**Kick-off: remote-controlled toy robot with dart launcher**

Our largest customer, a big toy company, wants a humanoid remote-controlled robot that fires suction darts. We supply it under yearly price talks, so the design must hold up when the price is reopened. Plan for 100,000 a year at an ex-works cost of no more than 13 euros.

**What it does**
- It drives and turns on hard, level indoor floors at 0.2 m/s or more. Its legs move as it goes, and it doesn't tip when it stops or has both arms up.
- It raises each arm from hanging to level within 1.5 s and holds it there without using the battery.
- One hand holds a 20 g accessory.
- It fires at least four darts per loading, two a second or faster, each with at most 0.08 J.
- Its eyes and chest light up, and it plays sounds.

**Size:** at most 400 mm tall and 1.25 kg.

**Given interfaces**
- The customer's dart is 65 mm long, with a 4.5 mm shaft, a 10 mm suction cup and a small neck 15 mm from the tail.
- The customer's infrared handset must work from in front and from behind.
- Power is a 3.7 V rechargeable lithium supply, good for half an hour of play. It charges from the customer's 5 V USB lead with a 3.5 × 1.35 mm plug.

**Abuse and safety (ages six and up)**
- A child may force the arms either way without doing harm.
- It survives drops from 0.85 m.
- Nothing that can be gripped comes off under a 90 N pull.
- The battery can be reached only with a tool, and the fastener stays on its cover.

**Editions:** the customer plans further colour versions. These must need no new tools, and no paint that can rub off.

Processes, layout and suppliers are open.

## Design

**1. What the brief loads**

I design for 350 mm and 1.1 kg. The hard cases are a level arm with a loaded launcher, a child who twists that arm, fingers that hold the dart barrels while the motor runs, and a 90 N pull on any limb. Hidden mechanisms must be cheap to mould and quick to close up.

**2. It rolls, and the legs only follow**

True walking would need driven hips and ankles, and balance control. One driven axle with castors would leave the legs dead. Instead each boot hides its own motor, and the robot steers by running them differently.

The hips have no motor. One foot drives at full speed while the other runs on at 75%, and a rocker in the pelvis makes the legs swing oppositely by ±10°. Two light springs centre it. This saves two motors and their bridges.

With a stiff leg, 10° of swing would lift one axle by 69 mm × sin 10° = 12 mm. So thigh and hidden link form a parallelogram, both 56 mm between pivots and 16 mm apart, which keeps the sole flat. A 4 × 50 steel pin runs through each knee and takes the bending.

**3. Feet**

- Stages of 8:32, 10:35 and 8:40 give 70:1 to an axle with two 28 mm tyred wheels.
- Torque: 0.82 mN m × 70 × 0.7 = 0.040 N m, or 2.9 N at the tyres of each foot. Rolling at 5% of the weight needs about 0.5 N for the whole robot.
- Speed: some 3.2 V reaches the motor, so its free speed is near 13,300 rpm, and this light load takes off about 2%. That is 187 rpm at the wheel, or 0.27 m/s.
- Free wheels carry the toe 50 mm ahead of the hips. Skids 0.8 mm off the floor catch a tip at toe and heel.

**4. Shoulders that hold, and give way**

A level launcher arm needs about 0.10 N m: an estimated 160 g at 63 mm from the axis, plus 10 g of darts at 122 mm, with the axis tilted by 25°. A plain spur train would let the arm sink, or burn current. A single-start worm on 30 teeth and two 10:40 stages give 480:1. That is 0.14 N m at the motor's rated point, and 119°/s. The worm's lead angle of 4.8° holds the arm without current while the friction in its thread exceeds tan 4.8° = 0.08.

A locked worm would break when a child forces the arm, so a sprung, toothed clutch slips at about 0.26 N m. It also caps a stalled motor. The last gear pair has a 6 mm face for the 26 N that this puts on its teeth.

**5. Launcher**

A magazine that feeds one barrel from behind can't work: the 10 mm cup doesn't pass a bore for a 4.5 mm shaft. Fixed barrels would need a spring and catch each. I use a turning drum and one striker.

- Five barrels on a 10 mm radius stand 11.8 mm apart, so the cups clear each other. With six they would touch.
- Five ramps push the striker back by 7 mm against 3.0 to 7.6 N. That stores 5.3 N × 7 mm = 37 mJ, which no dart can exceed.
- At their crests the ramps need 7.6 N × 0.47 × 15.5 mm = 0.055 N m before friction, and about 0.10 N m with a friction coefficient of 0.25. The 192:1 train gives 0.09 N m at the motor's rated point and 0.38 N m at stall, so it passes the crests and still fires four shots a second.
- Held barrels stall the motor: 0.38 N m / 7.5 mm = 51 N on a 2.5 mm face, or 20 N/mm against 4 in the shoulder. So the last three gears are die-cast zinc; the first is acetal, driven by a nylon pinion.

**6. Shells and colours**

Head, trunk and arms split into front and back, and legs into inner and outer halves. Neck, shoulder and hip journals, gearboxes and hose collars lie in the seams, so they drop in and need no side cores. Screws enter from the back or the inner side.

The shells are ABS, 1.7 to 2.3 mm thick, since it is tough, takes tapping screws and glues well. Collar, flanks, pads and caps are separate mouldings in their own colour. A new edition then changes pellets, not tools or paint.

**7. Supply and leads**

- One protected 14500 cell of 600 mAh lies behind a hooked door. Its screw sits in a brass insert and is kept on the door by a washer.
- The controller limits all motors together to 2.2 A. With 0.25 A for the rest, the cell stays below its 3 A.
- One infrared receiver looks through the visor. The other looks back through the helmet, whose dyed clear ABS passes infrared.
- The launcher's four wires run in a 4 mm hose outside the arm, clear of the clutch. The other arm has the same hose for looks.
- Foot leads pass through hip and knee.

**Making**
- Shells, trim and gearbox cases: moulded ABS, drafted about 1.5° on visible flanks.
- Visor, chest lens, sight, wrist and muzzle rings: moulded polycarbonate.
- The launcher's last three gears: die-cast zinc.
- Other gears that run free, links, hip cranks, rocker, arm shafts, drum ramps and striker: moulded acetal.
- Pinions, worms, axle gears and wheels, which are pressed on steel, and the clutches' sliding dogs: moulded nylon. Only the worm needs a side core, for its bore.
- Tyres: moulded TPE. Springs: coiled steel. Boards: two, FR4.
- Bought: five identical 130-size motors, cell, speaker, chest lamp, switches, jack, steel pins, axles, O-rings, hose collars, tapping screws, speaker pad, and the door's screw with its insert and washer.

**Assembly and service**
1. Press on pinions, worms and axle gears; load and close the five gearboxes, then press the wheels on.
2. Close each boot over gearbox, sole, toe axle and link, then each thigh over its knee pin, and screw the hip crank on.
3. Build hand, launcher and head, and key the shoulder drives into the arms.
4. Work face down: pelvis front, legs, rocker, chest, arm switches, arms, hose collars, head.
5. Plug every lead into the main board, then close the back.
6. Add the rocker springs and the pelvis back, then the cell and its door.

The cell comes out with one screw. The main board takes longer: three screws in the pelvis, whose back half overlaps the waist, then six in the back and the board's own four.

**Check**

- Height: met, 350 mm of 400 mm.
- Mass: met by estimate, 1.1 kg of 1.25 kg.
- Speed: met by calculation on a level floor, 0.27 m/s with both feet at full speed and 0.24 m/s while the legs swing, against 0.2 m/s. With one foot braked, only the other would move, which gives about half of 0.27 m/s. So the controller lets the slower foot run on at 75% speed, for 0.27 × (1 + 0.75) / 2 = 0.24 m/s; the legs then swing more slowly, and the motors draw more current. Whether the robot keeps its course meanwhile is to be tested.
- Turning: not shown yet. The toe wheels don't swivel, so they must slide sideways. The feet can turn the robot with 2 × 2.9 N × 59 mm = 0.34 N m; the wheels' friction on hard floors must be measured against that.
- Arms: met by calculation, level in 0.9 s of the 1.5 s allowed. The greased worm's hold while the robot shakes is to be tested.
- 20 g in the hand: the shoulder has the torque, as 20 g at 122 mm adds only 0.02 N m to an arm that is lighter than the launcher's, against 0.14 N m; the O-ring friction in the fingers is to be tested.
- Tipping: raised, loaded arms move the centre of mass some 19 mm forward, towards toe wheels 50 mm ahead. The driven axle is only 19 mm behind the hips, so sudden stops in reverse and full-power starts forward, which both tip it back onto the heel skids, are to be tested. With the arms down, the centre of mass is an estimated 170 mm up and 3 mm ahead of the hips, so the toe wheels lift at 9.81 × (19 + 3) / 170 = 1.3 m/s². With both arms raised it is some 185 mm up and 22 mm ahead, and a forward stop lifts the driven wheels at 9.81 × (50 - 22) / 185 = 1.5 m/s². The controller therefore ramps every start and stop at 0.5 m/s², which lengthens the stopping distance from full speed to 0.27² / (2 × 0.5) = 0.07 m.
- Darts: met by calculation, five per loading, four a second, under 0.04 J, where four, two and 0.08 J are asked.
- Half an hour: to be tested. It holds up to 1.2 A on average; both feet running without a pause, with lights and sound, take 1.25 A and give 29 minutes. But that counts 0.5 A for each motor, at its rated 2.9 N; a level floor asks each foot for only 0.5 N / 2 = 0.25 N, so the 600 mAh cell can stay if play bears this out.
- Charging lead: met, by a 3.5 × 1.35 mm jack and a charger for 5 V.
- Handset from both sides: to be tested.
- Forced arms: met between the stops, where the clutch slips. At either end of the travel the plastic lugs take the whole force; that is to be tested, and so is the clutch's wear. A 90 N pull across the hand, 0.12 m from the axis, gives 11 N m, or some 50 MPa on the ends of the chest's ribs. ABS yields at about 45 MPa, so these ribs and the lug must first be made thicker.
- Drops and 90 N pulls: to be tested.
- Battery access: met; the door opens only with a screwdriver, and the washer keeps the screw on it.
- Colour editions: met by separate mouldings, coloured right through; only helmet and visor are bound to dyes that pass infrared.
- Lights and sound: met for the eyes and the chest, and for sound by a 29 mm speaker in the back. The chest lens would stay dark without a lamp of its own, so a white one stands on the main board, 11 mm behind the lens.
- Cost: not costed, so the 13 euros aren't shown. Bought parts, mouldings and assembly time must be priced at 100,000 a year before tools are ordered. One motor type, unpowered hips, shell moulds without side cores, and foot gearboxes and soles that fit either side serve it.

Trade-offs that I accept: moulded leg pivots leave the trunk an estimated 1.5° of rock. The narrow slits beside the barrels' dart-holding tongues will wear their mould. The left and right plugs of the feet are alike, and so are those of the shoulders; they can be swapped, which the final test must catch.

design.py (build123d, millimetres) builds the pieces and their assembly, and ends with product, the parts list, where each made piece names the folder of its shop programs. Its other words: bodies: what moves as one, the first standing still; joins: how the copies of a body hold; joints: a tree, each at 0 in the pose drawn; stops: copies that meet at the end of a range; loops: pins that close a linkage; couples: gears, screws, belts and cables; followers: pushed along until they touch; rolls: how it runs on the floor; springs: their two ends; cables: drawn only; order: each copy with the way it comes from, and how far; show: about six seconds of the product at work; along: threaded on before the wire is fixed; bends: pressed aside as the other moves; yearly: how many are made in a year; spec: the ratings, loads, sizes and flows of such a product; drives: what moves each axis; tools: tool points with their payload. Part 1 of 4:

FILE: design.py
"""Remote-controlled toy robot with a dart launcher: moulded shells, five geared motors, two boards."""

import math
from bisect import bisect
from functools import cache
from itertools import accumulate

from build123d import *


# A shell lies in its mould's frame: X across, Y up, Z along the pull, parted at Z = 0.
# Side 1 is the front half of head, trunk and arms, and the outer half of a leg; limbs are drawn as left ones.
# Rows are (height, from X, to X, depth of side -1, depth of side 1, fullness)
FRONT, BACK, OUTER, INNER = 1, -1, 1, -1
WALL, THICK_WALL, THIN_WALL = 2.0, 2.3, 1.5
DRAFT, RIB_DRAFT, PIN_DRAFT = 1.5, 0.6, 0.7  # flanks lean so far
SHUT_OFF = 4  # the lean of faces where a mould's halves meet
RIB = 1.1  # at its tip
COVE, ROOT_COVE, SEAT_COVE = 0.7, 0.5, 0.3  # inside corners: between walls, at the root of a rib, and where a motor lies in them
PLAY = 0.2  # of a moulded journal
GRIP = 0.06  # interference of a pressed hub: 2% in the nylon of a wheel
INLAY = 1.1  # depth of the beds that trim lies in
FAR = 60  # beyond every shell

# Head
HELMET = [(295, -23, 23, 19, 25, 2.3), (300, -28.5, 28.5, 25, 29, 2.3), (310, -31.5, 31.5, 30, 32, 2.3), (322, -31.5, 31.5, 31.5, 33, 2.3),
          (332, -29.5, 29.5, 29.5, 32.5, 2.3), (341, -23.5, 23.5, 24, 29, 2.3), (347, -14.5, 14.5, 15, 19, 2.2), (350, -5, 5, 5, 7, 2.1)]
MASK = [(295, -20.5, 20.5, 0, 33.5, 2.7), (299, -25, 25, 0, 35.5, 2.8), (306, -26.5, 26.5, 0, 37, 2.9), (318, -27, 27, 0, 37.5, 2.9),
        (328, -25.5, 25.5, 0, 35.5, 2.9), (336, -20, 20, 0, 32, 2.7), (341, -11, 11, 0, 27, 2.5)]
BAND_STEP = 1.7  # the face lies so far under the head band
BAND_ARCH = [(0, 341.5), (13, 340), (23, 331), (27, 324.5), (36, 324.5), (36, 355), (0, 355)]
FIN, FIN_AT, FIN_Z = (1.1, 6), (24, 335), 24
VISOR_WINDOW = [(0, 308), (5.5, 308), (6, 304), (14, 305), (19.5, 308), (22, 321), (21.5, 328), (15, 334), (5.5, 336), (5.5, 334), (0, 334)]
VISOR_OUTLINE = [(0, 302.8), (15, 303.5), (21, 306.5), (23.5, 321), (22.7, 329), (16, 335.5), (0, 337.8)]  # behind the face
CHIN = [(0, 296.2), (7.5, 296.2), (5.2, 307.7), (0, 307.7)]
BROW = [(0, 334.3), (5.2, 334.3), (5.2, 339), (0, 339)]
EAR_Y, EAR_D, EAR_FROM, EAR_TO, EAR_STEM = 312, 22, 29.5, 38.5, 15

# Torso
TORSO = [(193, -29, 29, 23, 28, 2.6), (206, -31.5, 31.5, 25, 31, 2.6), (214, -34.5, 34.5, 27, 33.5, 2.6), (224, -42, 42, 32, 37, 2.8), (235, -49.5, 49.5, 36, 40, 3.1),
         (250, -54.5, 54.5, 37.5, 41.5, 4), (265, -56, 56, 37.5, 41.5, 4), (276, -55, 55, 37, 39.5, 3.8), (285, -51.5, 51.5, 34, 35, 3.7), (291, -44, 44, 28, 28, 3.1), (294.5, -33, 33, 22, 22, 2.5)]
SLEEVE_Y = 275
SLEEVE = [[(0, 35), (14, 36)], [(14, 36), (21, 38.5), (26.8, 43), (30.2, 50), (31.2, 58), (31, 66)], [(31, 66), (0, 68)]]  # radius, X
SHOULDER = [(236, 62, 69, 7, 7, 2.4), (239, 58.5, 73.5, 16, 16, 2.6), (246, 56, 79, 26, 26, 3), (260, 54, 87.5, 35, 35, 3), (275, 53, 95.5, 38, 38, 3),
            (288, 54, 101, 36, 36, 3), (297, 55, 102.5, 31, 31, 2.9), (305, 57, 98.5, 24, 24, 2.7), (311, 61, 91, 15, 15, 2.5), (314, 68, 82, 6, 6, 2.3)]
EPAULETTE = [(287, 76, 86, 37, 37, 3.5), (290, 71.5, 90, 39, 39, 3.5), (297, 69, 94, 37.5, 37.5, 3.5), (305, 68.5, 96, 32, 32, 3.3),
             (312, 68, 94.5, 23.5, 23.5, 3), (316, 70.5, 90, 14.5, 14.5, 2.6), (318.5, 75, 84, 6, 6, 2.3)]
LENS_Y, LENS_D, BEZEL_D = 255, 21, 32.5
COLLAR = [(0, 231), (6.5, 231), (9, 243), (12, 265), (12, 270.5), (36.5, 288.5), (31, 297), (26, 297), (23.5, 292.5), (19, 289), (13, 286.3), (6, 284.8), (0, 284.5)]
MOAT, MOAT_DEPTH = 2, 0.55  # the chest is sunk round the bezel and its tab
FLANK = [(5.5, 207), (12, 213), (14, 219), (19, 223.5), (30, 228), (40, 235), (47, 243), (54.5, 243), (54.5, 207)]
FLANK_LAND = [(22, 35.3), (30, 32.8), (35, 32), (40, 30.4), (50, 28.8)]  # X, Z: a land of 0.5 blunts the flank's slanted upper edge
FLANK_GATE = (10, 3.5, 0.6)  # X, width and depth of a pocket behind the waistband, for the mark of the flank's gate
DIMPLES = [(29.5, 273.5, 2.2), (34, 277, 2.6), (38.5, 281, 3)]  # X, Y, across
PORT_AT, PORT_SLANT, PORT_D, PORT_LENGTH, HOSE_D = (37, 221), -35, 12, 8, 4
PORT_STEP, NIPPLE_D = 5, 8
HOSE_COLLAR = [(8, 2), (5.4, 2.4), (7, 1.2)]  # inner flange, neck and outer flange, each across and long; the halves close round the neck
PORT_WALL, KNOB_WALL = -0.1, 34.5  # where the neck begins, along a port and in a forearm's knob
PACK_W, PACK_FROM, PACK_TO, PACK_DEPTH = 66, 217.5, 282, 40  # flat panel on the back

# Pelvis
WAISTBAND = [(191.5, -36.5, 36.5, 29.5, 35, 3), (206.5, -35.5, 35.5, 28.5, 34, 3)]
BELT = [(190, -39.5, 39.5, 31.5, 36.5, 3.2), (199.5, -38, 38, 31, 36.5, 3.2)]
CROTCH = [(153.5, -30, 30, 11, 12, 4), (158, -30.5, 30.5, 18, 21, 4.5), (168, -31, 31, 24, 27, 5), (182, -31, 31, 27, 30.5, 5), (199, -31, 31, 27.5, 31.5, 5)]
APRON = [(152, -7, 7, 12, 14, 3), (157, -12, 12, 20, 25, 3.5), (168, -17, 17, 26.5, 32, 4), (182, -21, 21, 30, 35.5, 4.5), (198.5, -22, 22, 30, 35.5, 4.5)]
BUCKLE = [(-4, 188), (4, 188), (10.5, 200), (7.5, 205.3), (-7.5, 205.3), (-10.5, 200)]
BADGE_Y, BADGE_R, BUCKLE_Z = 198.5, 7, 38.5

# Legs
HIP_Y, KNEE_Y, THIGH_X, BOOT_X = 168, 112, 50, 59
LEG_SWING = 10
THIGH = [(116.5, -33, 18, 29, 24, 3.2), (130, -32, 20, 29, 22, 3.2), (146, -30, 22, 29, 17.5, 3.2), (165, -26.5, 22, 29, 13.5, 3.2),
         (178, -21.5, 18.5, 29, 11, 3), (185, -13.5, 12, 28, 8, 2.8), (188, -6, 5, 26, 4.5, 2.6)]
HIP_FACE, HIP_STEP = 18, (150, 143)  # the flat inner face, and the heights of its step
THIGH_PAD = [(133, -8, 4, 0, 25, 5), (138, -13, 9, 0, 28, 6), (160, -14, 10, 0, 22.5, 6), (178, -12, 8, 0, 17, 6), (182, -7, 3, 0, 13, 5)]
PAD_RIBS, PAD_RIB_PITCH, PAD_RIB_AT, PAD_RIB_W = 9, 4, (-2, 142), 11
KNEE_D, KNEE_EARS = 22, {INNER: (23, 30.5), OUTER: (19.5, 27)}
SHIN = [(22, -40, 35, 25, 22, 2.6), (38, -42, 38, 27, 24, 2.6), (52, -39, 39, 33, 28, 2.6), (66, -33, 36, 36, 29.5, 2.7), (78, -29, 29, 35.5, 24, 2.9),
        (87, -28, 22, 35, 17.5, 3), (96, -30, 19, 34.5, 17, 3.1), (103, -32.5, 19, 34.5, 17.5, 3.1), (109, -29.5, 16.5, 32, 15, 3.1), (118, -24, 12, 28, 11, 3.1)]
SHIN_TOP = 109
FOOT = [(2, -75, 44, 38, 38, 3), (5, -78, 47, 41, 41, 3), (14, -80, 48, 42.5, 42.5, 3), (26, -79, 46, 41, 41, 2.9), (38, -74, 40, 35.5, 35.5, 2.7),
        (47, -66, 30, 26, 26, 2.5), (53, -56, 16, 16, 16, 2.4), (56, -45, 2, 7, 7, 2.3)]
BOOT_JOG = (58, 86, -6)  # between these heights the boot's seam moves in so far
INSTEP_BAND = [(-74, 47), (-56, 42), (-43, 35), (-33, 27), (-25, 28), (-19, 24), (-15, 15), (10, 13), (30, 14), (52, 17),
               (52, 25), (30, 22), (10, 20), (-6, 22), (-12, 30), (-20, 36), (-29, 38), (-39, 46), (-49, 53), (-54, 60)]
INSTEP, INSTEP_W = [(-45, 46), (-22, 46), (-22, 65), (-45, 65)], 23
ANKLE_AT, ANKLE_D, ANKLE_FACE, ANKLE_SPOKES = (9, 43), 28, 39, 12
TONGUE = [(-25.5, 98), (12, 98), (12, 121.5), (-25.5, 121.5)]
TONGUE_Z = {INNER: 23, OUTER: 6}
TOE_GROOVES, TOE_GROOVE_Y = (7.5, 21), (23, 39)
TOE_GROOVE_DEPTH = 0.22  # shallow enough to leave the mould
SKIDS = [[(-76, 0.8), (-68, 0.8), (-68, 3), (-76, 4)], [(35, 0.8), (43, 0.8), (43, 4), (35, 3)]]  # toe and heel: they catch a tip either way

# Arms: a shoulder's axis points outward and down
HUB_AT, HUB_TILT, HUB_D = (87, 265), 25, 39
ARM_D, ARM_BEND_R, ARM_SPLAY = 26, 32, 5
RAISED_LEFT, RAISED_RIGHT = 36, 24
ARM_TRAVEL = 110  # the barrels lie level at 106
ELBOW_GAP = 4
BARREL_TOP = [[(0, 1.2), (20.5, -1)], [(20.5, -1), (22, -2.5)], [(22, -2.5), (22.5, -5.5)], [(22.5, -5.5), (26, -7.5)]]  # radius, Y
GUN_BARREL = [*BARREL_TOP, [(26, -7.5), (30.5, -19), (33, -36), (33.3, -52), (31.5, -69)], [(31.5, -69), (27.5, -74)], [(27.5, -74), (26.8, -91)],
              [(26.8, -91), (25, -93)], [(25, -93), (0, -94.3)]]
HAND_BARREL = [*BARREL_TOP, [(26, -7.5), (30.5, -18), (33.3, -35), (33.3, -54), (30.8, -71)], [(30.8, -71), (26, -76.5)], [(26, -76.5), (0, -79)]]
KNOB_Y, KNOB_D, KNOB_X = -42, 21, 37.5
RIDGE = [(-8, 22), (-10.5, 29.3), (-17, 31.8), (-18, 33), (-27, 34.6), (-28.5, 36), (-42, 37.3), (-54, 42), (-79, 38), (-88, 27), (-88, 22)]  # Y, Z
RIDGE_PLAN, RIDGE_FLANK = [(0, 10), (13, 10), (13, -68), (8.5, -98), (0, -98)], 12  # seen from the front at Z = 10, and the lean of its flanks
STUD_AT, STUD_D, SCOOP = (8.5, -43), 8, [(6, -38), (13, -38), (20, -43), (13, -48), (6, -48)]
SIGHT, SIGHT_Y = [(0, -11.5), (3, -11.5), (4.8, -5.5), (4.8, 9.5), (3.3, 11.5), (0, 11.5)], -66.5
SIGHT_GATE_D = 2.5  # a hole in the sight's bed takes the mark of its gate
PANEL_LINE, LINE_W, LINE_DEPTH = [(-8, -13), (-6, -33), (13, -42), (13, -68)], 1.1, 0.4  # the seam of the left forearm's plating
RIM_LUG, RIM_LUG_Y, RIM_LUG_R, SIDE_PAD = (5, 4.5), -4.5, (19, 24.5), (-33, -11, 4.5)  # four lugs round the elbow, and a pad above the inner knob
WRIST_D, WRIST_FROM, WRIST_TO, WRIST_DISC_R = 62, -74.3, -83.5, 22
MUZZLE_D, MUZZLE_FROM, MUZZLE_TO, LIP_D, LIP_TO = 46.4, -89, -106.5, 36, -108.5

# Hand
PALM = [(-8, -60), (8, -60), (8, -83.7), (17.5, -83.7), (20, -98), (7, -107), (-3, -103), (-15, -94), (-12, -83.7), (-8, -83.7)]
PALM_Z, KNUCKLE_D = 15, 10
KNUCKLE_RING, KNUCKLE_SEAT, KNUCKLE_STUB = (5, 1.5), (7.4, 3), 5.7  # an O-ring on a stub gives the friction
KNUCKLE_LEAD, KNUCKLE_COLLAR = (1.1, 20, 0.2), (6.8, 1.2)  # length, angle and edge radius of the seat's lead-in (ISO 3601-2); a collar pushes the ring past it
FINGER_AT, THUMB_AT, GRIP_SWING = (15, -103), (-17, -92), 15
FINGERS = [(19.5, -103), (21, -112), (15.5, -121.5), (2, -129), (-13, -132.5), (-13.5, -126.5), (-1, -121.5), (8.5, -115.5), (11.5, -110), (11.5, -103)]
THUMB = [(-21.5, -91), (-28, -105), (-27, -114), (-21, -119.5), (-15.5, -115), (-18, -106), (-14.5, -95)]
PALM_PLATE = [(-2, -84.5), (16.5, -84.5), (18.7, -97), (9, -102), (6.5, -93.5)]
THUMB_TIP = [(-23, -104), (-27.3, -106), (-26.4, -113.7), (-21, -118.6), (-16.2, -114.8), (-18.6, -106.5)]
FINGER_CREASES, CREASE_D = [(15.7, -121.8), (2.1, -129.3)], 1.8
FINGER_TAIL, THUMB_TAIL = 135, 10  # where the stop lugs point
FINGER_JOINT = (15, -115)  # the middle joint is moulded in one with the fingers

# Tapping screws and their bosses
SCREW, SMALL_SCREW = (2.6, 8), (2.2, 6.5)
BOSS_D, PILOT_D, TUBE_D, COUNTERBORE_D, CLEARANCE_D = 5.4, 2.1, 7.6, 5.2, 2.9
SPIGOT_D, SPIGOT, SEAT = 4.6, 1.2, 3
SMALL_BOSS_D, SMALL_PILOT_D, SMALL_CLEARANCE_D = 4.4, 1.75, 2.4
PEG_D = 3
HEAD_SCREWS = [(-21, 301.5), (21, 301.5), (0, 341.5)]
TORSO_SCREWS = [(way * x, y) for x, y in ((12, 213), (20, 285), (78, 302)) for way in (-1, 1)]
PELVIS_SCREWS = [(-19, 199.5), (19, 199.5), (0, 159)]
THIGH_SCREWS = [(0, 182.5), (-5, 132), (11, 137)]
ELBOW_SCREW = (0, -9)
GUN_SCREWS = [ELBOW_SCREW, (20, -26), (-19.5, -81), (19.5, -81)]
HAND_SCREWS = [ELBOW_SCREW, (0, -66), (-21, -25), (21, -25)]
PALM_SCREW = (2, -91)
PILOT_DEPTH = 21  # as deep as a slender core pin reaches
# Where a boss would be longer than that, the tube that takes the head reaches so far past the seam to meet it
TUBE_REACH = {**dict.fromkeys(TORSO_SCREWS, 11), **dict.fromkeys(PELVIS_SCREWS[:2], 9), PELVIS_SCREWS[2]: 3, ELBOW_SCREW: 4, HAND_SCREWS[1]: 9}
COLLAR_PEGS, FLANK_PEGS = [(-13, 277), (13, 277), (0, 235.5)], [(21, 217), (34, 226)]
PAD_PEGS, BAND_PEGS = [(-2, 144), (-2, 170)], [(-36, 35), (-8, 18.5), (24, 17.5)]

# Neck, eyes, and the electrics in the torso
NECK_D, NECK_BORE, NECK_END, NECK_FLANGE_D, NECK_FLANGE, NECK_SWING = 18.6, 12, 280.3, 24, (289.3, 291.2), 30
NECK_LUG, NECK_LUG_W = 17, 7
O_RING, O_RING_Y, O_RING_SEAT = (16, 2), 283, 19.4
BOARD_T, BOARD_CORNER = 1.2, 2
EYE_Y, EYE_BOARD, EYE_BOARD_Z, EYE_HOLES = 321, (30, 20), 12, [(-11, -6), (11, -6)]
EYE_MASK, EYE_MASK_Z, EYE_DOTS = (37, 18), 17.5, (4, 3, 3.2, 2.4)
EYE_X, EYE_LAMP_Y, EYE_SEAT, EYE_POST_D = 10.5, 3, 0.9, 5.2
RECEIVER_Y, RECEIVER_WINDOW = -4.5, 9  # one infrared receiver looks through the mask and the visor, and one through the helmet
MAIN_Y, MAIN_BOARD, MAIN_BOARD_Z = 252.5, (50, 48), 23.5
MAIN_HOLES = [(x, y) for x in (-21, 21) for y in (-20, 20)]
CHEST_LAMP = (3.5, 2.8, 1.9)  # on the main board's front, behind the lens
SOCKET_PITCH, SOCKET_HEIGHT, EYE_SOCKET = {"XH": 2.5, "PH": 2, "ZH": 1.5}, 6, (0, 6.5, 0, 4, "PH")  # JST, behind the boards: X, Y, angle, pins, series
# Each kind of lead has a plug of its own; only the two feet and the two shoulders share one, and their pins are alike
SOCKETS = {"eyes": (0, 20, 0, 4, "ZH"), "speaker": (-12, 20, 0, 3, "ZH"), "switch": (0, -20, 0, 2, "ZH"), "cell": (21, -8, 90, 3, "XH"),
           "launcher": (-21, -8, 90, 5, "PH"), "left shoulder": (21, 8, 90, 4, "PH"), "right shoulder": (-21, 8, 90, 4, "PH"),
           "jack": (12, 20, 0, 3, "PH"), "left foot": (11, -20, 0, 2, "PH"), "right foot": (-11, -20, 0, 2, "PH")}
LEAD_D, CELL_LEAD_D = 1, 1.3  # AWG 26; the cell has AWG 24, for 3 A
CELL, CELL_Y, CELL_PLAY, BAY = (14.5, 52.5), 237, 0.15, (55, 15.5, 23)  # a 14500 cell with its protection board
DOOR, DOOR_T, DOOR_HOOK_X, DOOR_HOOK = (-29, 29, 219, 248), 1.5, 23, (5, 2.2, 1.3)  # a hook's width, reach and thickness
HOOK_WINDOW = (5.9, 4.2, 6.5)  # wide, long, and deep from the back's face
DOOR_NICK = (0.6, 8)  # deep and long, beside the door: takes a fingernail, and the mark of the door's gate
DOOR_SCREW_AT, DOOR_SCREW, DOOR_INSERT, DOOR_WASHER = (0, 223.5), (2.5, 6), (3.5, 4), (5, 0.5)  # a washer keeps the screw on the door
DOOR_WELL_D, DOOR_SEAT, DOOR_WELL, DOOR_BACKING = 7.8, 2.2, 3.4, 0.8
CELL_PLUG_X = 20.5
SPEAKER, SPEAKER_Y, CLAMP_SCREWS = (29, 5), 264, [(16, 276), (-16, 252)]
SWITCH_AT, SWITCH_HOLES, SWITCH_TRAVEL, JACK_AT, JACK_FLATS = (-22.5, 263), 15, 3, (23.5, 268), 5.4
PACK_FLOOR = THICK_WALL - PACK_DEPTH
SPEAKER_PAD = (6, 2)
CLAMP_Z, SWITCH_Z = PACK_FLOOR + SPEAKER[1] + 0.7 * SPEAKER_PAD[1], PACK_FLOOR + 5.6

# Hips and knees
HIP_D, HIP_END, HIP_RIB_X = 18, 14.6, 15.7
HIP_WINDOW, HIP_SPLIT, HIP_KEYS, HIP_KEY_D = (6.6, 5.4), 3.3, (5, -1.6), 3  # the foot's plug passes a window above the axis, and the screw lies as far below
CRANK_D, CRANK_T, CRANK_R, CRANK_SEAT, BALL_D, ROCKER_PIN_D = 22, 3, 16, 2.2, 6, 4
ROCKER_SPRING_X, ROCKER_SPRING = 7.5, dict(wire=0.7, outer=5.5, active_coils=7, free_length=14, fitted_length=12)  # 3.2 N/mm: just enough to centre the legs
ROCKER_BEARINGS = (-2.9, -9)
LINK_AHEAD, LINK_T, LINK_HUB, LINK_PIN, LINK_SEAT_X = 16, 4, 10, (6, 50), 5.5
KNEE_STUB_D, KNEE_PIN, KNEE_PIN_FROM, KNEE_SEAT = 8, (4, 50), -27.5, 4  # a steel pin runs through both stubs and takes their bending

# Gears, all of module 0.5 at 20 degrees, on steel pins
MODULE, GEAR_PLAY, PIN_D = 0.5, 0.1, 2
FACE, GEAR_HEIGHT, LEVEL, GEAR_GAP = 2.5, 5.8, 3, 0.15
MOTOR_PINION, PINION = 8, 10
FIRST_WHEEL, FOOT_WHEEL, BIG_WHEEL, WORM_WHEEL, DRUM_WHEEL = 32, 35, 40, 30, 30
WORM_D, WORM_LENGTH, WORM_FROM, WORM_CHAMFER = 6, 9.5, 2.2, 0.8
MOTOR_D, MOTOR_FLATS, MOTOR_LENGTH, MOTOR_SHAFT = 20.1, 15.1, 25, 10  # 130 size
MOTOR_NOSE, MOTOR_TAIL, MOTOR_EDGE = (6.15, 1.7), (10, 2.3), 0.5  # the end cap's edge is rounded, and so is its pocket
SHORT_PIN, LONG_PIN, FOOT_PIN_FLOOR, GUN_PIN_FLOOR, END_PLAY = 16, 20, -3.6, -4.6, 0.1
PINION_BORE, PINION_AT = 1.96, MOTOR_NOSE[1] + 0.6  # a pinion stands clear of the motor's nose, whichever face has the gate's mark
COLLAR_WALL, COLLAR_GAP = 1.5, 120  # of the collar round a motor's nose, and the angle that is open for the first wheel
FIRST_LEVEL = 2.4  # of the first wheel over the motor's face

# Foot drive
WHEEL_D, RIM_D, WHEEL_W, TRACK, AXLE = 28, 23, 7, 40, (3, 50)
TYRE_STRETCH = 0.6
AXLE_PINION, AXLE_WHEEL = 8, 40  # the last stage of 70:1, for 0.3 m/s on a level floor
AXLE_BOX_D, SOLE_WINDOW = 24, 14  # the gearbox swells round the axle's gear, and dips into a window of the sole
AXLE_X, FOOT_BOX_TILT, FOOT_BOX_Z, FOOT_BOX_DEPTH, FOOT_BOX_R = 19, 11, 2.5, 12, 11
FOOT_BOX_EARS, FOOT_BOX_SCREWS = (-21, 49.5), [(27, -12.6), (27, 12.6)]
FOOT_LIP_FROM = 7  # the lid's lip ends short of the axle's gear
FOOT_BOX_PEG = (4.1, 3)  # the rear ear sits on a screw's boss, and the front one has a peg in a socket of each boot half
TOE_X, TOE_WHEEL_D, TOE_TRACK = -50, 20, 26
SOLE_EDGE = 25.5
SOLE = [(-65, 0), (-64, -15), (-52, -SOLE_EDGE), (31, -SOLE_EDGE), (32.7, 0), (31, SOLE_EDGE), (-52, SOLE_EDGE), (-64, 15)]  # its ends lean by 3.8 degrees, for the boots' shut-offs
SOLE_Y, SOLE_LEDGE, SOLE_RIBS = 2, (-40, 4, 5.15), (-34, -2)

# Shoulder drive
ARM_BOX_W, ARM_BOX_DEPTH, ARM_BOX_PEG_D = -38.7, 7.75, 6
WORM_WHEEL_AT = (-12, -16)
CLUTCH_FACE = 6  # the last stage bears the clutch's 0.26 N m at 25 MPa
ARM_BOX_SCREWS = [(10.5, -13.1), (-20.9, -23.9), (-6.3, 12.9)]
CLUTCH_D, CLUTCH_AT, DOG_T, DOG_TEETH, DOG_TOOTH, ARM_KEY = 16, 13.5, 3, 12, 1.2, 8.2
JAWS, JAW_R, JAW_LENGTH = 3, (7.6, 9.6), 7.2  # the dog slides on jaws that lie outside its teeth, so that their friction can't lock it
CLUTCH_PILOT_D, CLUTCH_SLEEVE_D, CLUTCH_END, CLUTCH_SCREW_FLANGE = 6, 9.2, 7.9, 8
CLUTCH_SPRING = dict(wire=1.2, outer=12, active_coils=3, free_length=12.3, fitted_length=9)  # 18 N, and 25 on the teeth's crests
HUB_NECK_D, HUB_RIB_W, HUB_FLANGE_D, HUB_FLANGE = 17, -7.6, 24, (-11, -9.2)
ARM_LUG, ARM_LUG_W, ARM_STOPS = 21, (-12.2, -9.5), (14.5, 19.8)
ARM_SWITCH_AT, LEAF_SWITCH_Z, LEAF_SWITCH_SEAT, LEAF_BODY = (28, -14.5), 0.7, 1.2, (6, 5.5, 3)
ARM_FINGER_R = 15  # the lowered arm's finger meets the switch's leaf near its tip

# Launcher
BARRELS, BARREL_R, BARREL_BORE, BARREL_D, BARREL_SPIGOT, BARREL_LENGTH = 5, 10, 4.7, 7.8, 7, 45
BARREL_GRIP = 0.25  # barrel and index ring share it, at under 2% strain each
DRUM_Y, DRUM_DISC_D, DRUM_DISC_AT, DRUM_KEY = -73, 32, 30, 4.5
DRUM_PLATE, DRUM_FLOAT, DRUM_GATE_FLAT = 3, 0.1, 0.7  # the gate's mark lies on a flat of the disc's rim, clear of the bush
RAMP_R, RAMP_LIFT, RAMP_ANGLES = (14.5, 17.3), 7, (9, 60, 64.5)
GUN_BOX_Y, GUN_BOX_D, GUN_BOX_DEPTH = -45.5, 52, 15
GUN_BOX_SCREWS = [(22.4, -32), (22.4, 45), (22.4, 128)]  # radius, angle
STRIKER_R, STRIKER_T, STRIKER_ROD, STRIKER_SEAT = 15.5, 3.5, 3.4, 9.5
STRIKER_SPRING = dict(wire=0.55, outer=5.4, active_coils=12, free_length=23.5, fitted_length=19)
GUN_SWITCH_AT = (-13, 15.5, -17)  # the cocked striker bends the leaf by 0.85, and by 0.75 when it has taken up the drum's float
DART_D, DART_TAIL = 4.5, 5.5
DART_TONGUE, DART_TONGUE_W, DART_SLIT, DART_BEAD_AT, DART_BITE = (8.3, 27), 1.8, 1.05, 9.5, 0.35


# ---------------------------------------------------------------- shapes that many pieces use

def sin(degrees):
    return math.sin(math.radians(degrees))


def cos(degrees):
    return math.cos(math.radians(degrees))


def tan(degrees):
    return math.tan(math.radians(degrees))


def polar(r, angle, centre=(0, 0)):
    return centre[0] + r * cos(angle), centre[1] + r * sin(angle)


def both_ways(half):
    """A symmetric outline from its right half, which begins and ends on the middle line."""
    return half[1:-1] + [(-x, y) for x, y in half[-2:0:-1]]


def flipped(points):
    return [(-x, y) for x, y in points]


def smooth(rows, count):
    """Rows at even steps, on curves that pass through the given ones and never overshoot them."""
    steps = [math.hypot(b[0] - a[0], max(abs(v - u) for u, v in zip(a[1:4], b[1:4]))) for a, b in zip(rows, rows[1:])]
    rates = [[(v - u) / h for u, v in zip(a, b)] for a, b, h in zip(rows, rows[1:], steps)]
    slopes = [rates[0], *([2 * p * q / (p + q) if p * q > 0 else 0 for p, q in zip(a, b)] for a, b in zip(rates, rates[1:])), rates[-1]]
    out = []
    for i in range(count):
        s, k = i * sum(steps) / (count - 1), 0
        while k < len(steps) - 1 and s > steps[k]:
            s, k = s - steps[k], k + 1
        t, h = s / steps[k], steps[k]
        out.append([(1 + 2 * t) * (1 - t) ** 2 * a + t * (1 - t) ** 2 * h * p + t * t * (3 - 2 * t) * b + t * t * (t - 1) * h * q
                    for a, b, p, q in zip(rows[k], rows[k + 1], slopes[k], slopes[k + 1])])
    return out


def inset_rows(rows, inset, open_below):
    """The rows of the surface that lies so far inside."""
    if not inset:
        return rows
    fine, way = smooth(rows, 1500), math.copysign(1, inset)
    low, high = rows[0][0] + (-inset if open_below else inset), rows[-1][0] - inset
    out = []
    for row in smooth(rows, 40):
        y = low + (row[0] - rows[0][0]) * (high - low) / (rows[-1][0] - rows[0][0])
        at = max(y, rows[0][0])
        near = [(q, math.sqrt(max(inset ** 2 - (q[0] - at) ** 2, 0))) for q in fine if abs(q[0] - at) <= abs(inset) + 1e-6]
        out.append((y, way * max(way * q[1] + d for q, d in near), *(way * min(way * q[k] - d for q, d in near) for k in (2, 3)), row[4]))
    return out


def shrunk(rows, by):
    """The rows of a body that is so much smaller in every direction."""
    low, high = rows[0][0], rows[-1][0]
    return [(y + by * (low + high - 2 * y) / (high - low), x0 + by, x1 - by, back - by, front - by, n) for y, x0, x1, back, front, n in rows]


def section(y, x0, x1, depth, n, base, slope, tilt, side):
    """Half a rounded outline from the base line to its depth; slope is the draft of its flanks, tilt that of an end."""
    middle, half, high = (x0 + x1) / 2, (x1 - x0) / 2, depth - base
    lean = min(slope * high, 0.6 * half)
    fine = []
    for k in range(401):
        c, rise = cos(k * 0.45), sin(k * 0.45) ** (2 / n) if 0 < k < 400 else 0
        fine.append(Vector(middle + (half - lean * rise) * math.copysign(abs(c) ** (2 / n), c), y + tilt * high * rise, side * (base + high * rise)))
    run = [0, *accumulate((b - a).length for a, b in zip(fine, fine[1:]))]
    spots = [(bisect(run, s := run[-1] * k / 16) - 1, s) for k in range(1, 16)]
    points = [fine[0], *(fine[i] + (fine[i + 1] - fine[i]) * ((s - run[i]) / (run[i + 1] - run[i])) for i, s in spots), fine[-1]]
    ways = [Vector(-lean, way * tilt * high, way * side * high).normalized() * (run[-1] / 16) for way in (1, -1)]
    return Wire([Edge.make_spline(points, ways, parameters=list(range(17)), scale=False), Edge.make_line(fine[-1], fine[0])])


def flat_seam(y):
    return 0


def body(rows, side, inset=0, open_below=False, seam=flat_seam):
    """The drafted half of a sculpted body on that side, reaching a little past its seam; with inset, the same surface further in."""
    rows = [(y, x0, x1, depths[side > 0], n) for y, x0, x1, *depths, n in rows]
    rows = smooth(inset_rows(rows, inset, open_below), min(4 * len(rows) - 4, 24))
    wires = []
    for k, row in enumerate(rows):
        a, b = rows[max(k - 1, 0)], rows[min(k + 1, len(rows) - 1)]
        steep = min(math.hypot(1, max(abs(b[1] - a[1]), abs(b[2] - a[2])) / (b[0] - a[0])), 4)
        tilt = tan(DRAFT) * (1 - 2 * k / (len(rows) - 1))
        wires.append(section(*row, side * seam(row[0]) - 0.8 - 0.3 * inset, tan(DRAFT) * steep, tilt, side))
    return Solid.make_loft(wires)


def shifted(points, by, closed=True):
    """A polygon with every side moved to its left."""
    out = []
    for k, p in enumerate(points):
        sides = [(points[k - 1], p), (p, points[(k + 1) % len(points)])]
        sides = sides if closed else sides[k == 0:1 if k == len(points) - 1 else 2]
        normals = [Vector(a[1] - b[1], b[0] - a[0]).normalized() for a, b in sides]
        mitre = (normals[0] + normals[-1]) / (1 + normals[0].dot(normals[-1]))
        out.append((p[0] + by * mitre.X, p[1] + by * mitre.Y))
    return out


def outline(points, grow=0, corner=0):
    """A flat face through the points, grown all round, with rounded corners."""
    if sum(a[0] * b[1] - a[1] * b[0] for a, b in zip(points, points[1:] + points[:1])) < 0:
        points = points[::-1]
    face = Face(Wire.make_polygon(shifted(points, -grow)))
    return face.fillet_2d(corner, face.vertices()) if corner else face


def oblong(x0, x1, y0, y1):
    return [(x0, y0), (x1, y0), (x1, y1), (x0, y1)]


def prism(points, z0, z1, grow=0, corner=0, draft=0):
    """An outline drawn from z0 to z1, narrowing by its draft on the way."""
    foot = outline(points, grow, corner).moved(Pos(0, 0, z0))
    if not draft:
        return Solid.extrude(foot, (0, 0, z1 - z0))
    loss = abs(z1 - z0) * tan(draft)
    top = outline(points, grow - loss, corner and max(corner - loss, 0.3)).moved(Pos(0, 0, z1))
    return Solid.make_loft([foot.outer_wire(), top.outer_wire()], ruled=True)


def post(at, d, z0, z1, draft=0):
    """A round post or pin along Z, d across at z0, narrowing by its draft toward z1."""
    plane = Plane((*at, z0), x_dir=(cos(37), sin(37), 0), z_dir=(0, 0, z1 - z0))
    if not draft:
        return Solid.make_cylinder(d / 2, abs(z1 - z0), plane)
    return Solid.make_cone(d / 2, d / 2 - abs(z1 - z0) * tan(draft), abs(z1 - z0), plane)


def level(shape, z):
    """The edges that lie at that height."""
    return [edge for edge in shape.edges() if all(abs((edge @ t).Z - z) < 1e-3 for t in (0, 0.4, 1))]


def off_level(shape, z):
    """All other edges, in their order."""
    rim = level(shape, z)
    return shape.edges().filter_by(lambda edge: edge not in rim)


def coved(room, mouth, radius=COVE):
    """A pocket with its floor's edges and its corners rounded, so that the walls meet without a notch."""
    return room.solid().fillet(radius, off_level(room, mouth))


def coved_flats(room, flat):
    """A sculpted room with the curved edges of some flat faces rounded; flat picks these faces."""
    faces = room.faces().filter_by(GeomType.PLANE).filter_by(flat)
    return room.solid().fillet(COVE, [edge for face in faces for edge in face.edges() if edge.geom_type != GeomType.LINE])


def roots(shape, z):
    """The edges round what stands on the widest face at that height."""
    return [edge for wire in shape.faces().filter_by(Plane.XY).filter_by_position(Axis.Z, z - 1e-3, z + 1e-3).sort_by(SortBy.AREA)[-1].inner_wires() for edge in wire.edges()]


def spun(runs, at=(0, 0), heading=90, side=1, inset=0):
    """A body of revolution about a line of the seam plane. runs: lines and curves of (radius, distance along), from the axis round to the axis."""
    points = [runs[0][0], *(p for run in runs for p in run[1:])]
    points = shifted(points, inset if points[-1][1] > points[0][1] else -inset, closed=False)
    points[0], points[-1] = (0, points[0][1]), (0, points[-1][1])
    points = [Vector(*polar(s, heading, at), -side * r) for r, s in points]
    ends = list(accumulate((len(run) - 1 for run in runs), initial=0))
    edges = [Edge.make_line(points[a], points[b]) if b == a + 1 else Edge.make_spline(points[a:b + 1]) for a, b in zip(ends, ends[1:])]
    return Solid.revolve(Face(Wire([*edges, Edge.make_line(points[-1], points[0])])), 360, Axis((*at, 0), (*polar(1, heading), 0)))


def lines(*points):
    return [[a, b] for a, b in zip(points, points[1:])]


def bore(d, start, end, at=(0, 0), heading=90, side=1):
    """A round way along a line of the seam plane; its ends are coned for draft."""
    cone = math.copysign(d / 2 * tan(3), end - start)
    return spun(lines((0, start - cone), (d / 2, start), (d / 2, end), (0, end + cone)), at, heading, side)


def joined(*solids):
    return solids[0].fuse(*solids[1:]) if len(solids) > 1 else solids[0]


def depth_at(rows, side, x, y):
    """How deep a sculpted body is at that place."""
    _, x0, x1, depth, n = min(smooth([(h, a, b, d[side > 0], n) for h, a, b, *d, n in rows], 200), key=lambda row: abs(row[0] - y))
    return depth * max(1 - abs((2 * x - x0 - x1) / (x1 - x0)) ** n, 0) ** (1 / n)


def rib(points, side, start=-3):
    """A drafted rib from start out to the shell's wall."""
    return prism(points, side * start, side * FAR, draft=-RIB_DRAFT)


def boss(at, side, end=FAR):
    """Pilots stand in side 1, the tubes that take the heads in side -1."""
    return post(at, BOSS_D if side > 0 else TUBE_D, TUBE_REACH.get(at, -side * 9), side * end, -0.5)


def bosses(spots, side):
    return [boss(at, side) for at in spots]


def tube_ends(spots):
    """What a back half's tubes have beyond the seam."""
    return [boss(at, BACK, 0) for at in spots if at in TUBE_REACH]


def meeting(at, seam=flat_seam):
    """The depth at which a boss meets its tube."""
    return seam(at[1]) + TUBE_REACH.get(at, 0)


def bed(points, side=1, grow=0, corner=0, start=-3):
    """An outline that opens toward the outside: the walls of a bed, and the edges of the trim that lies in it."""
    return prism(points, side * start, side * FAR, grow, corner, -RIB_DRAFT)


def spigots(spots, seam=flat_seam):
    return [post(at, SPIGOT_D + 0.05, meeting(at, seam) + 1, meeting(at, seam) - SPIGOT, 1) for at in spots]


def screw_holes(spots, side, room, seam=flat_seam):
    """Pilot holes, cored up to the wall, or counterbores with a seat for the head and a socket for the spigot."""
    holes = []
    for at in spots:
        z = meeting(at, seam)
        if side > 0:
            ceiling = max([p.Z for p, _ in room.find_intersection_points(Axis((*at, 0), (0, 0, 1)))] + [z + 7])
            holes.append(post(at, PILOT_D + 0.1, z - 2, min(ceiling - 0.5, z + PILOT_DEPTH), 0.5))
        else:
            holes.append(joined(post(at, SPIGOT_D + PLAY, z + 1, z - SPIGOT - 0.1, 1), post(at, CLEARANCE_D, z, z - SEAT - 1, -1), post(at, COUNTERBORE_D, z - SEAT, -FAR, -0.5)))
    return holes


def small_pilot(at, mouth, floor):
    return post(at, SMALL_PILOT_D + 0.05, mouth, floor, 0.5)


def beyond_seam(side):
    return prism(oblong(-200, 200, -200, 400), 0, -side * FAR)


def skin(rows, side, points, out, under, pegs=(), **how):
    """Trim: the layer of a sculpted body within an outline, with pegs behind it."""
    behind = body(rows, side, under, **how)
    if pegs:
        behind = behind.cut(*(post(at, PEG_D - PLAY, side * (depth_at(rows, side, *at) - 5), side * FAR, -PIN_DRAFT) for at in pegs))
    return (body(rows, side, out, **how) & points).cut(behind)


def peg_holes(rows, side, pegs):
    return [post(at, PEG_D, side * (depth_at(rows, side, *at) - 8), side * FAR) for at in pegs]


def turned(points):
    """A body of revolution about Z from its (radius, height) outline."""
    return Solid.revolve(Face(Wire.make_polygon([(r, 0, z) for r, z in points])), 360, Axis.Z)


def slab(points, z0, z1, parting, grow=0, corner=0):
    """An outline that is widest at its parting, drafted both ways."""
    return joined(prism(points, parting, z0, grow, corner, RIB_DRAFT), prism(points, parting, z1, grow, corner, RIB_DRAFT))


def barrel(at, d, z0, z1, parting):
    return joined(post(at, d, parting, z0, RIB_DRAFT), post(at, d, parting, z1, RIB_DRAFT))


def square(size, at=(0, 0)):
    return oblong(at[0] - size / 2, at[0] + size / 2, at[1] - size / 2, at[1] + size / 2)


def centred(w, h, at=(0, 0)):
    return oblong(at[0] - w / 2, at[0] + w / 2, at[1] - h / 2, at[1] + h / 2)


def right_hand(left):
    """The mirror image of a left piece."""
    with BuildPart() as part:
        add(left, clean=False)
        mirror(about=Plane.YZ, mode=Mode.REPLACE)
    return part.part


# ---------------------------------------------------------------- the skin: outer bodies, and with inset the rooms inside them

@cache
def head_form(side, inset=0):
    if side == BACK:
        return body(HELMET, BACK, inset)
    return joined(body([(HELMET[0][0] - BAND_STEP + 0.4, *HELMET[0][1:]), *HELMET[1:]], FRONT, BAND_STEP + inset), body(MASK, FRONT, inset))


@cache
def trunk(side, inset=0):
    return body(TORSO, side, inset, open_below=True)


@cache
def torso_form(side, inset=0):
    shoulder = joined(joined(body(SHOULDER, side, inset), spun(SLEEVE, (0, SLEEVE_Y), 0, side, inset)), body(shrunk(EPAULETTE, inset), side))
    form = joined(trunk(side, inset), shoulder, shoulder.mirror(Plane.YZ))
    if side == BACK:
        form = joined(form, prism(oblong(-PACK_W / 2, PACK_W / 2, PACK_FROM, PACK_TO), -10, inset - PACK_DEPTH, 1 - inset, 5 - inset, 2))
    return form


@cache
def pelvis_form(side, inset=0):
    bodies = [body(rows, side, inset) for rows in (WAISTBAND, BELT, CROTCH, APRON)]
    buckle = [prism(BUCKLE, 25, BUCKLE_Z - inset, 0.8 - inset, 5 - inset, 4)] if side == FRONT else []
    if inset == WALL:
        bodies, buckle = [coved_flats(room, lambda face: abs(face.normal_at().Y) > 0.9) for room in bodies], [room.fillet(COVE, level(room, BUCKLE_Z - inset)) for room in buckle]
    return joined(*bodies, *buckle)


@cache
def thigh_body(side, inset=0):
    return body(THIGH, side, inset, open_below=True)


@cache
def thigh_form(side, inset=0):
    form = thigh_body(side, inset)
    if side == INNER:
        step = [(HIP_FACE, 200), (HIP_FACE, HIP_STEP[0]), (HIP_FACE + 14, HIP_STEP[1]), (HIP_FACE + 14, 200)]
        form = form.cut(Plane.YZ * prism([(y, -z) for z, y in step], -FAR, FAR, inset))
        if inset == WALL:
            form = coved_flats(form, lambda face: face.normal_at().Z < -0.3)
    return form


def boot_seam(y):
    low, high, jog = BOOT_JOG
    return jog * min(max((y - low) / (high - low), 0), 1)


@cache
def foot_body(side, inset=0):
    return body(FOOT, side, inset)


@cache
def boot_form(side, inset=0):
    foot = foot_body(side, inset)
    if not inset:
        foot = foot.cut(bed(INSTEP_BAND, side, -0.3).cut(foot_body(side, INLAY)))
    shin = body(SHIN, side, inset, seam=lambda y: boot_seam(y) - side * 0.6).cut(bed(oblong(-50, 50, SHIN_TOP - inset, 130), side, start=-12))
    shin = shin.cut(post((0, KNEE_Y), KNEE_D + 1.5 + 2 * inset, side * (TONGUE_Z[side] - 0.3 - inset), side * FAR, -DRAFT))
    tongue = prism(TONGUE, BOOT_JOG[2] - side * (1.5 + inset), side * (TONGUE_Z[side] - inset), -inset, 7 - inset, 1)
    r, face = ANKLE_D / 2 - inset, ANKLE_FACE - inset
    ankle = Pos(ANKLE_AT) * Rot(0, 0, -100) * turned([(x, side * z) for x, z in ((0, 6), (r + 8, 6), (r + 6.5, face - 13), (r + 0.3 * inset, face), (0, face))])
    instep = prism(INSTEP, -side * (2 + inset), side * (INSTEP_W / 2 - inset), -inset, 6.5 - inset, 2)
    if inset == THICK_WALL:
        foot = coved_flats(foot, lambda flat: flat.normal_at().Y < -0.9)
        tongue, ankle = (room.fillet(COVE, level(room, side * z)) for room, z in ((tongue, TONGUE_Z[side] - inset), (ankle, face)))
    return joined(foot, shin, tongue, ankle, instep)


ARM_TURN = 90 - HUB_TILT - ARM_SPLAY
ARM_CENTRE = polar(ARM_BEND_R, -90 - HUB_TILT, HUB_AT)
ARM_END = polar(ARM_BEND_R, ARM_SPLAY, ARM_CENTRE)
ELBOW_AT = polar(ELBOW_GAP, ARM_SPLAY - 90, ARM_END)
ARM_NECK, ELBOW_RIB_Y = 20.5, -14.8  # the upper arm reaches into the forearm, and a rib carries its end


@cache
def upper_arm_form(side, inset=0):
    r = ARM_D / 2 - inset
    with BuildPart() as arm:
        with BuildLine():
            Line(polar(-2, -HUB_TILT, HUB_AT), HUB_AT)
            CenterArc(ARM_CENTRE, ARM_BEND_R, 90 - HUB_TILT, -ARM_TURN)
            Line(ARM_END, polar(ARM_NECK + inset, ARM_SPLAY - 90, ARM_END))
        with BuildSketch(Plane((*polar(-2, -HUB_TILT, HUB_AT), 0), x_dir=(0, 0, -side), z_dir=(*polar(1, -HUB_TILT), 0))):
            Circle(r)
        sweep()
        disc = spun([*lines((0, -6.2), (HUB_D / 2, -5.2), (HUB_D / 2, 2), (HUB_D / 2 - 1.5, 3.5), (0, 6))], HUB_AT, -HUB_TILT, side, inset)
        add(disc.fillet(COVE, disc.edges().filter_by(GeomType.CIRCLE).filter_by(lambda edge: edge.radius > r)) if inset > THIN_WALL else disc)
    return arm.part


def ridge_form(inset):
    """The sight's housing along the front of the launcher."""
    profile = Plane.YZ * prism(RIDGE[:-1] + [(RIDGE[-1][0] - 0.5, 10), (RIDGE[0][0] + 0.5, 10)], -20, 20, -inset)
    ridge = (profile & prism(both_ways(RIDGE_PLAN), 10, 44, -inset, draft=RIDGE_FLANK)).solid()
    return coved(ridge, 10 + inset) if inset else ridge


@cache
def forearm_form(gun, side, inset=0):
    r, end = KNOB_D / 2 - inset, KNOB_X - 1.6 * inset
    knobs = Pos(0, 0, -0.15 * side * inset) * spun(lines((0, -end - 0.5), (r - 1, -end), (r, 1 - end), (r, end - 1), (r - 1, end), (0, end + 0.5)), (0, KNOB_Y), 0, side)
    form = joined(spun(GUN_BARREL if gun else HAND_BARREL, side=side, inset=inset), knobs)
    if not gun:
        return form.cut(bed(oblong(-50, 50, -100, WRIST_FROM + 0.05 + inset), side))
    return joined(form, ridge_form(inset)) if side == FRONT else form


# ---------------------------------------------------------------- head

def head_ways(side):
    """Openings that lie in the head's seam."""
    return [bore(NECK_BORE, NECK_END - 2, 299, side=side), *(bore(EAR_STEM + 0.1, way * 23, way * 36, (0, EAR_Y), 0, side) for way in (-1, 1))]


def neck(side):
    r, (low, high), groove = NECK_D / 2, NECK_FLANGE, O_RING[1] / 2 + 0.3
    return spun(lines((0, NECK_END - 1), (r - 0.5, NECK_END), (r, NECK_END + 0.5), (r, O_RING_Y - groove - 0.2), (O_RING[0] / 2, O_RING_Y - groove), (O_RING[0] / 2, O_RING_Y + groove),
                      (r, O_RING_Y + groove + 0.2), (r, low - 0.3), (NECK_FLANGE_D / 2, low), (NECK_FLANGE_D / 2, high), (r, high + 0.3), (r, 296.5), (0, 296.5)), side=side)

def funnel(half):
    """Flares out through an outline on the mask, so that it cuts the wall nearly square."""
    apex = Vector(0, EYE_Y, -20)
    rays = [Vector(x, y, depth_at(MASK, FRONT, x, y)) - apex for x, y in both_ways(half)]
    return Solid.make_loft([Wire.make_polygon([apex + ray * ((z - apex.Z) / ray.Z) for ray in rays]) for z in (12, 45)], ruled=True)


def make_face_shell():
    room = head_form(FRONT, WALL)
    with BuildPart() as part:
        add(head_form(FRONT))
        add(body(MASK, FRONT, -1) & prism(both_ways(CHIN), 28, 45, draft=2))
        add(body(MASK, FRONT, -1.2) & prism(both_ways(BROW), 24, 40, draft=2))
        add(room.cut(*bosses(HEAD_SCREWS, FRONT)), mode=Mode.SUBTRACT)
        add(neck(FRONT))
        add(prism(oblong(-NECK_LUG_W / 2, NECK_LUG_W / 2, *NECK_FLANGE), NECK_D / 2 - 1, NECK_LUG, 0.07, draft=RIB_DRAFT))
        add([beyond_seam(FRONT), *head_ways(FRONT), funnel(VISOR_WINDOW)], mode=Mode.SUBTRACT)
        add(spigots(HEAD_SCREWS))
        add(screw_holes(HEAD_SCREWS, FRONT, room), mode=Mode.SUBTRACT)
    return part.part


EYE_SCREWS = [(x, EYE_Y + y) for x, y in EYE_HOLES]


def eye_post_cores(grow=0):
    """The eye board's posts are hollow from behind."""
    return [post(at, EYE_POST_D - 2.2 + grow, EYE_BOARD_Z - 10 + grow / 2, -FAR, -0.5) for at in EYE_SCREWS]


def make_helmet():
    room = head_form(BACK, WALL)
    with BuildPart() as part:
        add(head_form(BACK))
        add(room.cut(*bosses(HEAD_SCREWS, BACK), *(post(at, EYE_POST_D, EYE_BOARD_Z, -FAR, -0.5) for at in EYE_SCREWS)), mode=Mode.SUBTRACT)
        add(neck(BACK))
        add([beyond_seam(BACK), *head_ways(BACK)], mode=Mode.SUBTRACT)
        add([post(at, EYE_POST_D, EYE_BOARD_Z, 0, -0.5) for at in EYE_SCREWS])
        add([*screw_holes(HEAD_SCREWS, BACK, room), *eye_post_cores(), *(small_pilot(at, EYE_BOARD_Z, EYE_BOARD_Z - 8) for at in EYE_SCREWS)], mode=Mode.SUBTRACT)
    return part.part


def make_head_band():
    with BuildPart() as part:
        add(skin(HELMET, FRONT, prism(both_ways(BAND_ARCH), 0, FAR, draft=RIB_DRAFT), 0, BAND_STEP - 0.1))
        for way in (-1, 1):
            add(prism(centred(*FIN, (way * FIN_AT[0], FIN_AT[1])), FIN_Z, 8, corner=0.4, draft=-1).cut(body(HELMET, FRONT, BAND_STEP / 2)))
        add(body(MASK, FRONT, -0.15), mode=Mode.SUBTRACT)
    return part.part


def make_visor():
    with BuildPart() as part:
        add(skin(MASK, FRONT, funnel(VISOR_OUTLINE), WALL + 0.05, WALL + 1.5))
    return part.part


def make_ear_cup():
    r, stem, high = EAR_D / 2, EAR_STEM / 2, EAR_TO - EAR_FROM
    with BuildPart() as part:
        with BuildSketch(Plane.XZ):
            Polygon((0, high - 2), (stem - 1.4, high - 2), (stem - 1.3, -3.5), (stem - 0.3, -3.5), (stem - 0.06, -3), (stem, 2.1), (r, 2.1), (r - 0.1, high - 2.3), (r - 2, high - 2),
                    (r - 3, high - 0.2), (5.5, high), (5, high - 0.6), (4, high - 0.6), (3.5, high), (0, high), align=None)
        revolve(axis=Axis.Z)
    return part.part


def make_eye_mask():
    """Stands on the eye board; Z = 0 is the board's face."""
    high = EYE_MASK_Z - EYE_BOARD_Z - BOARD_T
    columns, rows, across, up = EYE_DOTS
    with BuildPart() as part:
        with BuildSketch(Plane.XY.offset(high)):
            RectangleRounded(*EYE_MASK, 4)
            with Locations((-EYE_X, EYE_LAMP_Y), (EYE_X, EYE_LAMP_Y)), GridLocations(across, up, columns, rows):
                Rectangle(across - 1.1, up - 1, mode=Mode.SUBTRACT)
            with Locations((0, RECEIVER_Y - RECEIVER_WINDOW / 2)):
                SlotCenterToCenter(RECEIVER_WINDOW, RECEIVER_WINDOW, 90, mode=Mode.SUBTRACT)  # the receiver sees 45 degrees each way
        extrude(amount=1.2)
        add([post(at, 7, high, 0, 1) for at in EYE_HOLES] + [post(at, 7, high, high + 1.2) for at in EYE_HOLES])
        add([post(at, 4.5, EYE_SEAT, FAR, -0.5) for at in EYE_HOLES] + [post(at, SMALL_CLEARANCE_D, -1, 2) for at in EYE_HOLES], mode=Mode.SUBTRACT)
    return part.part


# ---------------------------------------------------------------- torso

def hub(v, w, way=1):
    """A place in the seam plane, w out along a shoulder's axis and v above it."""
    x, y = polar(v, 90 - HUB_TILT, polar(w, -HUB_TILT, HUB_AT))
    return way * x, y


def hub_oblong(v0, v1, w0, w1, way=1):
    return [hub(v, w, way) for v, w in oblong(v0, v1, w0, w1)]


def hub_bore(d, w0, w1, way, side, v=0):
    return bore(d, w0, w1, hub(v, 0, way), 90 - way * (90 + HUB_TILT), side)


def mesh_distance(a, b):
    return MODULE * (a + b) / 2 + GEAR_PLAY


WORM_Y = WORM_WHEEL_AT[1] - (MODULE * WORM_WHEEL + WORM_D) / 2 - GEAR_PLAY
ARM_BOX_RIB = ARM_BOX_DEPTH + 3.6  # the ribs that carry a shoulder's gearbox stand so far from its middle
MAIN_SCREWS = [(x, MAIN_Y + y) for x, y in MAIN_HOLES]
SWITCH_SCREWS = [(SWITCH_AT[0], SWITCH_AT[1] + way * SWITCH_HOLES / 2) for way in (-1, 1)]


def torso_ribs(side):
    """Bearing ribs for neck, arms and gearboxes, and the stops of neck and arms."""
    ribs = [rib(centred(27, O_RING[1], (0, O_RING_Y)), side)]
    for way in (-1, 1):
        ribs.append(rib(hub_oblong(-22, 22, HUB_RIB_W - 0.8, HUB_RIB_W + 0.8, way), side))
        ribs.append(rib(hub_oblong(WORM_Y - 6, 13.5, ARM_BOX_W + ARM_BOX_RIB + 0.1, ARM_BOX_W + ARM_BOX_RIB + 0.1 + RIB, way), side))
        ribs.append(rib(hub_oblong(WORM_Y - 6, 6, ARM_BOX_W - ARM_BOX_RIB - 0.1 - RIB, ARM_BOX_W - ARM_BOX_RIB - 0.1, way), side))
        if side == FRONT:
            stop = NECK_LUG * sin(NECK_SWING) + NECK_LUG_W / 2 * cos(NECK_SWING) + 0.05
            ribs.append(rib(oblong(way * stop, way * (stop + 1.5), NECK_FLANGE[0], 296), side, 10))
            ribs += [rib(hub_oblong(end * v - 1.1, end * v + 1.1, ARM_LUG_W[0] - 0.2, HUB_RIB_W, way), side, 0.05) for v in ARM_STOPS for end in (-1, 1)]
            ribs += [rib(shape, side, LEAF_SWITCH_Z) for shape in (switch_oblong(1.2, LEAF_BODY[1] + 1, way, 0.5), switch_cheek(way))]
        else:
            ribs.append(rib(switch_oblong(LEAF_BODY[0], 1.2, way, 1.2), side, LEAF_BODY[2] + 0.05 - LEAF_SWITCH_Z))
    return ribs


def switch_oblong(along, across, way, aside=0):
    return [hub(v, w, way) for v, w in centred(along, across, (ARM_SWITCH_AT[0], ARM_SWITCH_AT[1] + aside))]


def switch_cheek(way):
    return switch_oblong(LEAF_BODY[0] - 1, 1.2, way, LEAF_BODY[1] / 2 + 0.65)


def switch_seat(way):
    """A shoulder's switch sits on a peg, against a cheek, and a rib of the back keeps it there."""
    return [prism(shape, LEAF_SWITCH_Z, LEAF_SWITCH_Z - 2.4) for shape in (switch_oblong(1.2, 1.9, way), switch_cheek(way))]


def port_heading(way):
    return 90 - way * (90 - PORT_SLANT)


def hose_port(way, side):
    r, nipple = PORT_D / 2, NIPPLE_D / 2
    steps = lines((0, -0.5), (r, -0.5), (r, PORT_STEP - 0.8), (r - 0.8, PORT_STEP), (nipple, PORT_STEP + 0.2), (nipple, PORT_LENGTH - 0.7), (nipple - 0.7, PORT_LENGTH), (0, PORT_LENGTH + 0.2))
    return spun(steps, (way * PORT_AT[0], PORT_AT[1]), port_heading(way), side)


def collar_seat(wall, end, at, heading, side):
    """The way for a hose and its collar, along a line of the seam plane."""
    (inner, behind), (neck, long), (outer, ahead), r = *((d / 2 + 0.05, z) for d, z in HOSE_COLLAR), HOSE_D / 2 + 0.1
    steps = [(0, -behind - 2), (inner, -behind - 1.5), (inner, 0), (neck, 0.04), (neck, long - 0.08), (outer, long - 0.04), (outer, long + ahead + 0.1), (r, long + ahead + 0.2), (r, end - wall), (0, end - wall + 0.2)]
    return spun(lines(*((r, wall + z) for r, z in steps)), at, heading, side)


def hose_way(way, side):
    return collar_seat(PORT_WALL, PORT_LENGTH + 2, (way * PORT_AT[0], PORT_AT[1]), port_heading(way), side)


def torso_ways(side):
    ways = [bore(NECK_D + 2 * PLAY, 290, 297, side=side), bore(O_RING_SEAT, O_RING_Y - 2, O_RING_Y + 2, side=side)]
    for way in (-1, 1):
        lid, case = ARM_BOX_W + ARM_BOX_RIB, ARM_BOX_W - ARM_BOX_RIB
        ways += [hub_bore(HUB_D + 0.8, HUB_RIB_W + 2.6, 12, way, side), hub_bore(HUB_NECK_D + PLAY, HUB_RIB_W - 2, HUB_RIB_W + 2, way, side),
                 hub_bore(CLUTCH_D + 3 + PLAY, lid - 1, lid + 2, way, side), hub_bore(ARM_BOX_PEG_D + PLAY, lid - 1, lid + 2, way, side, WORM_Y),
                 *(hub_bore(ARM_BOX_PEG_D + PLAY, case - 2, case + 1, way, side, v) for v in (0, WORM_Y)), hose_way(way, side)]
    return ways


def waist_holes(side):
    """The pelvis's upper bosses pass through the waist."""
    return [post(at, (BOSS_D if side > 0 else TUBE_D) + 0.3, 0, side * FAR, -0.5) for at in PELVIS_SCREWS[:2]]


def collar_outline(grow):
    return joined(bed(both_ways(COLLAR), FRONT, grow - 0.3, start=10), post((0, LENS_Y), BEZEL_D + 2 * grow - 0.6, 10, FAR, -RIB_DRAFT))


LENS_SEAT = TORSO[5][4] - THICK_WALL - 0.8
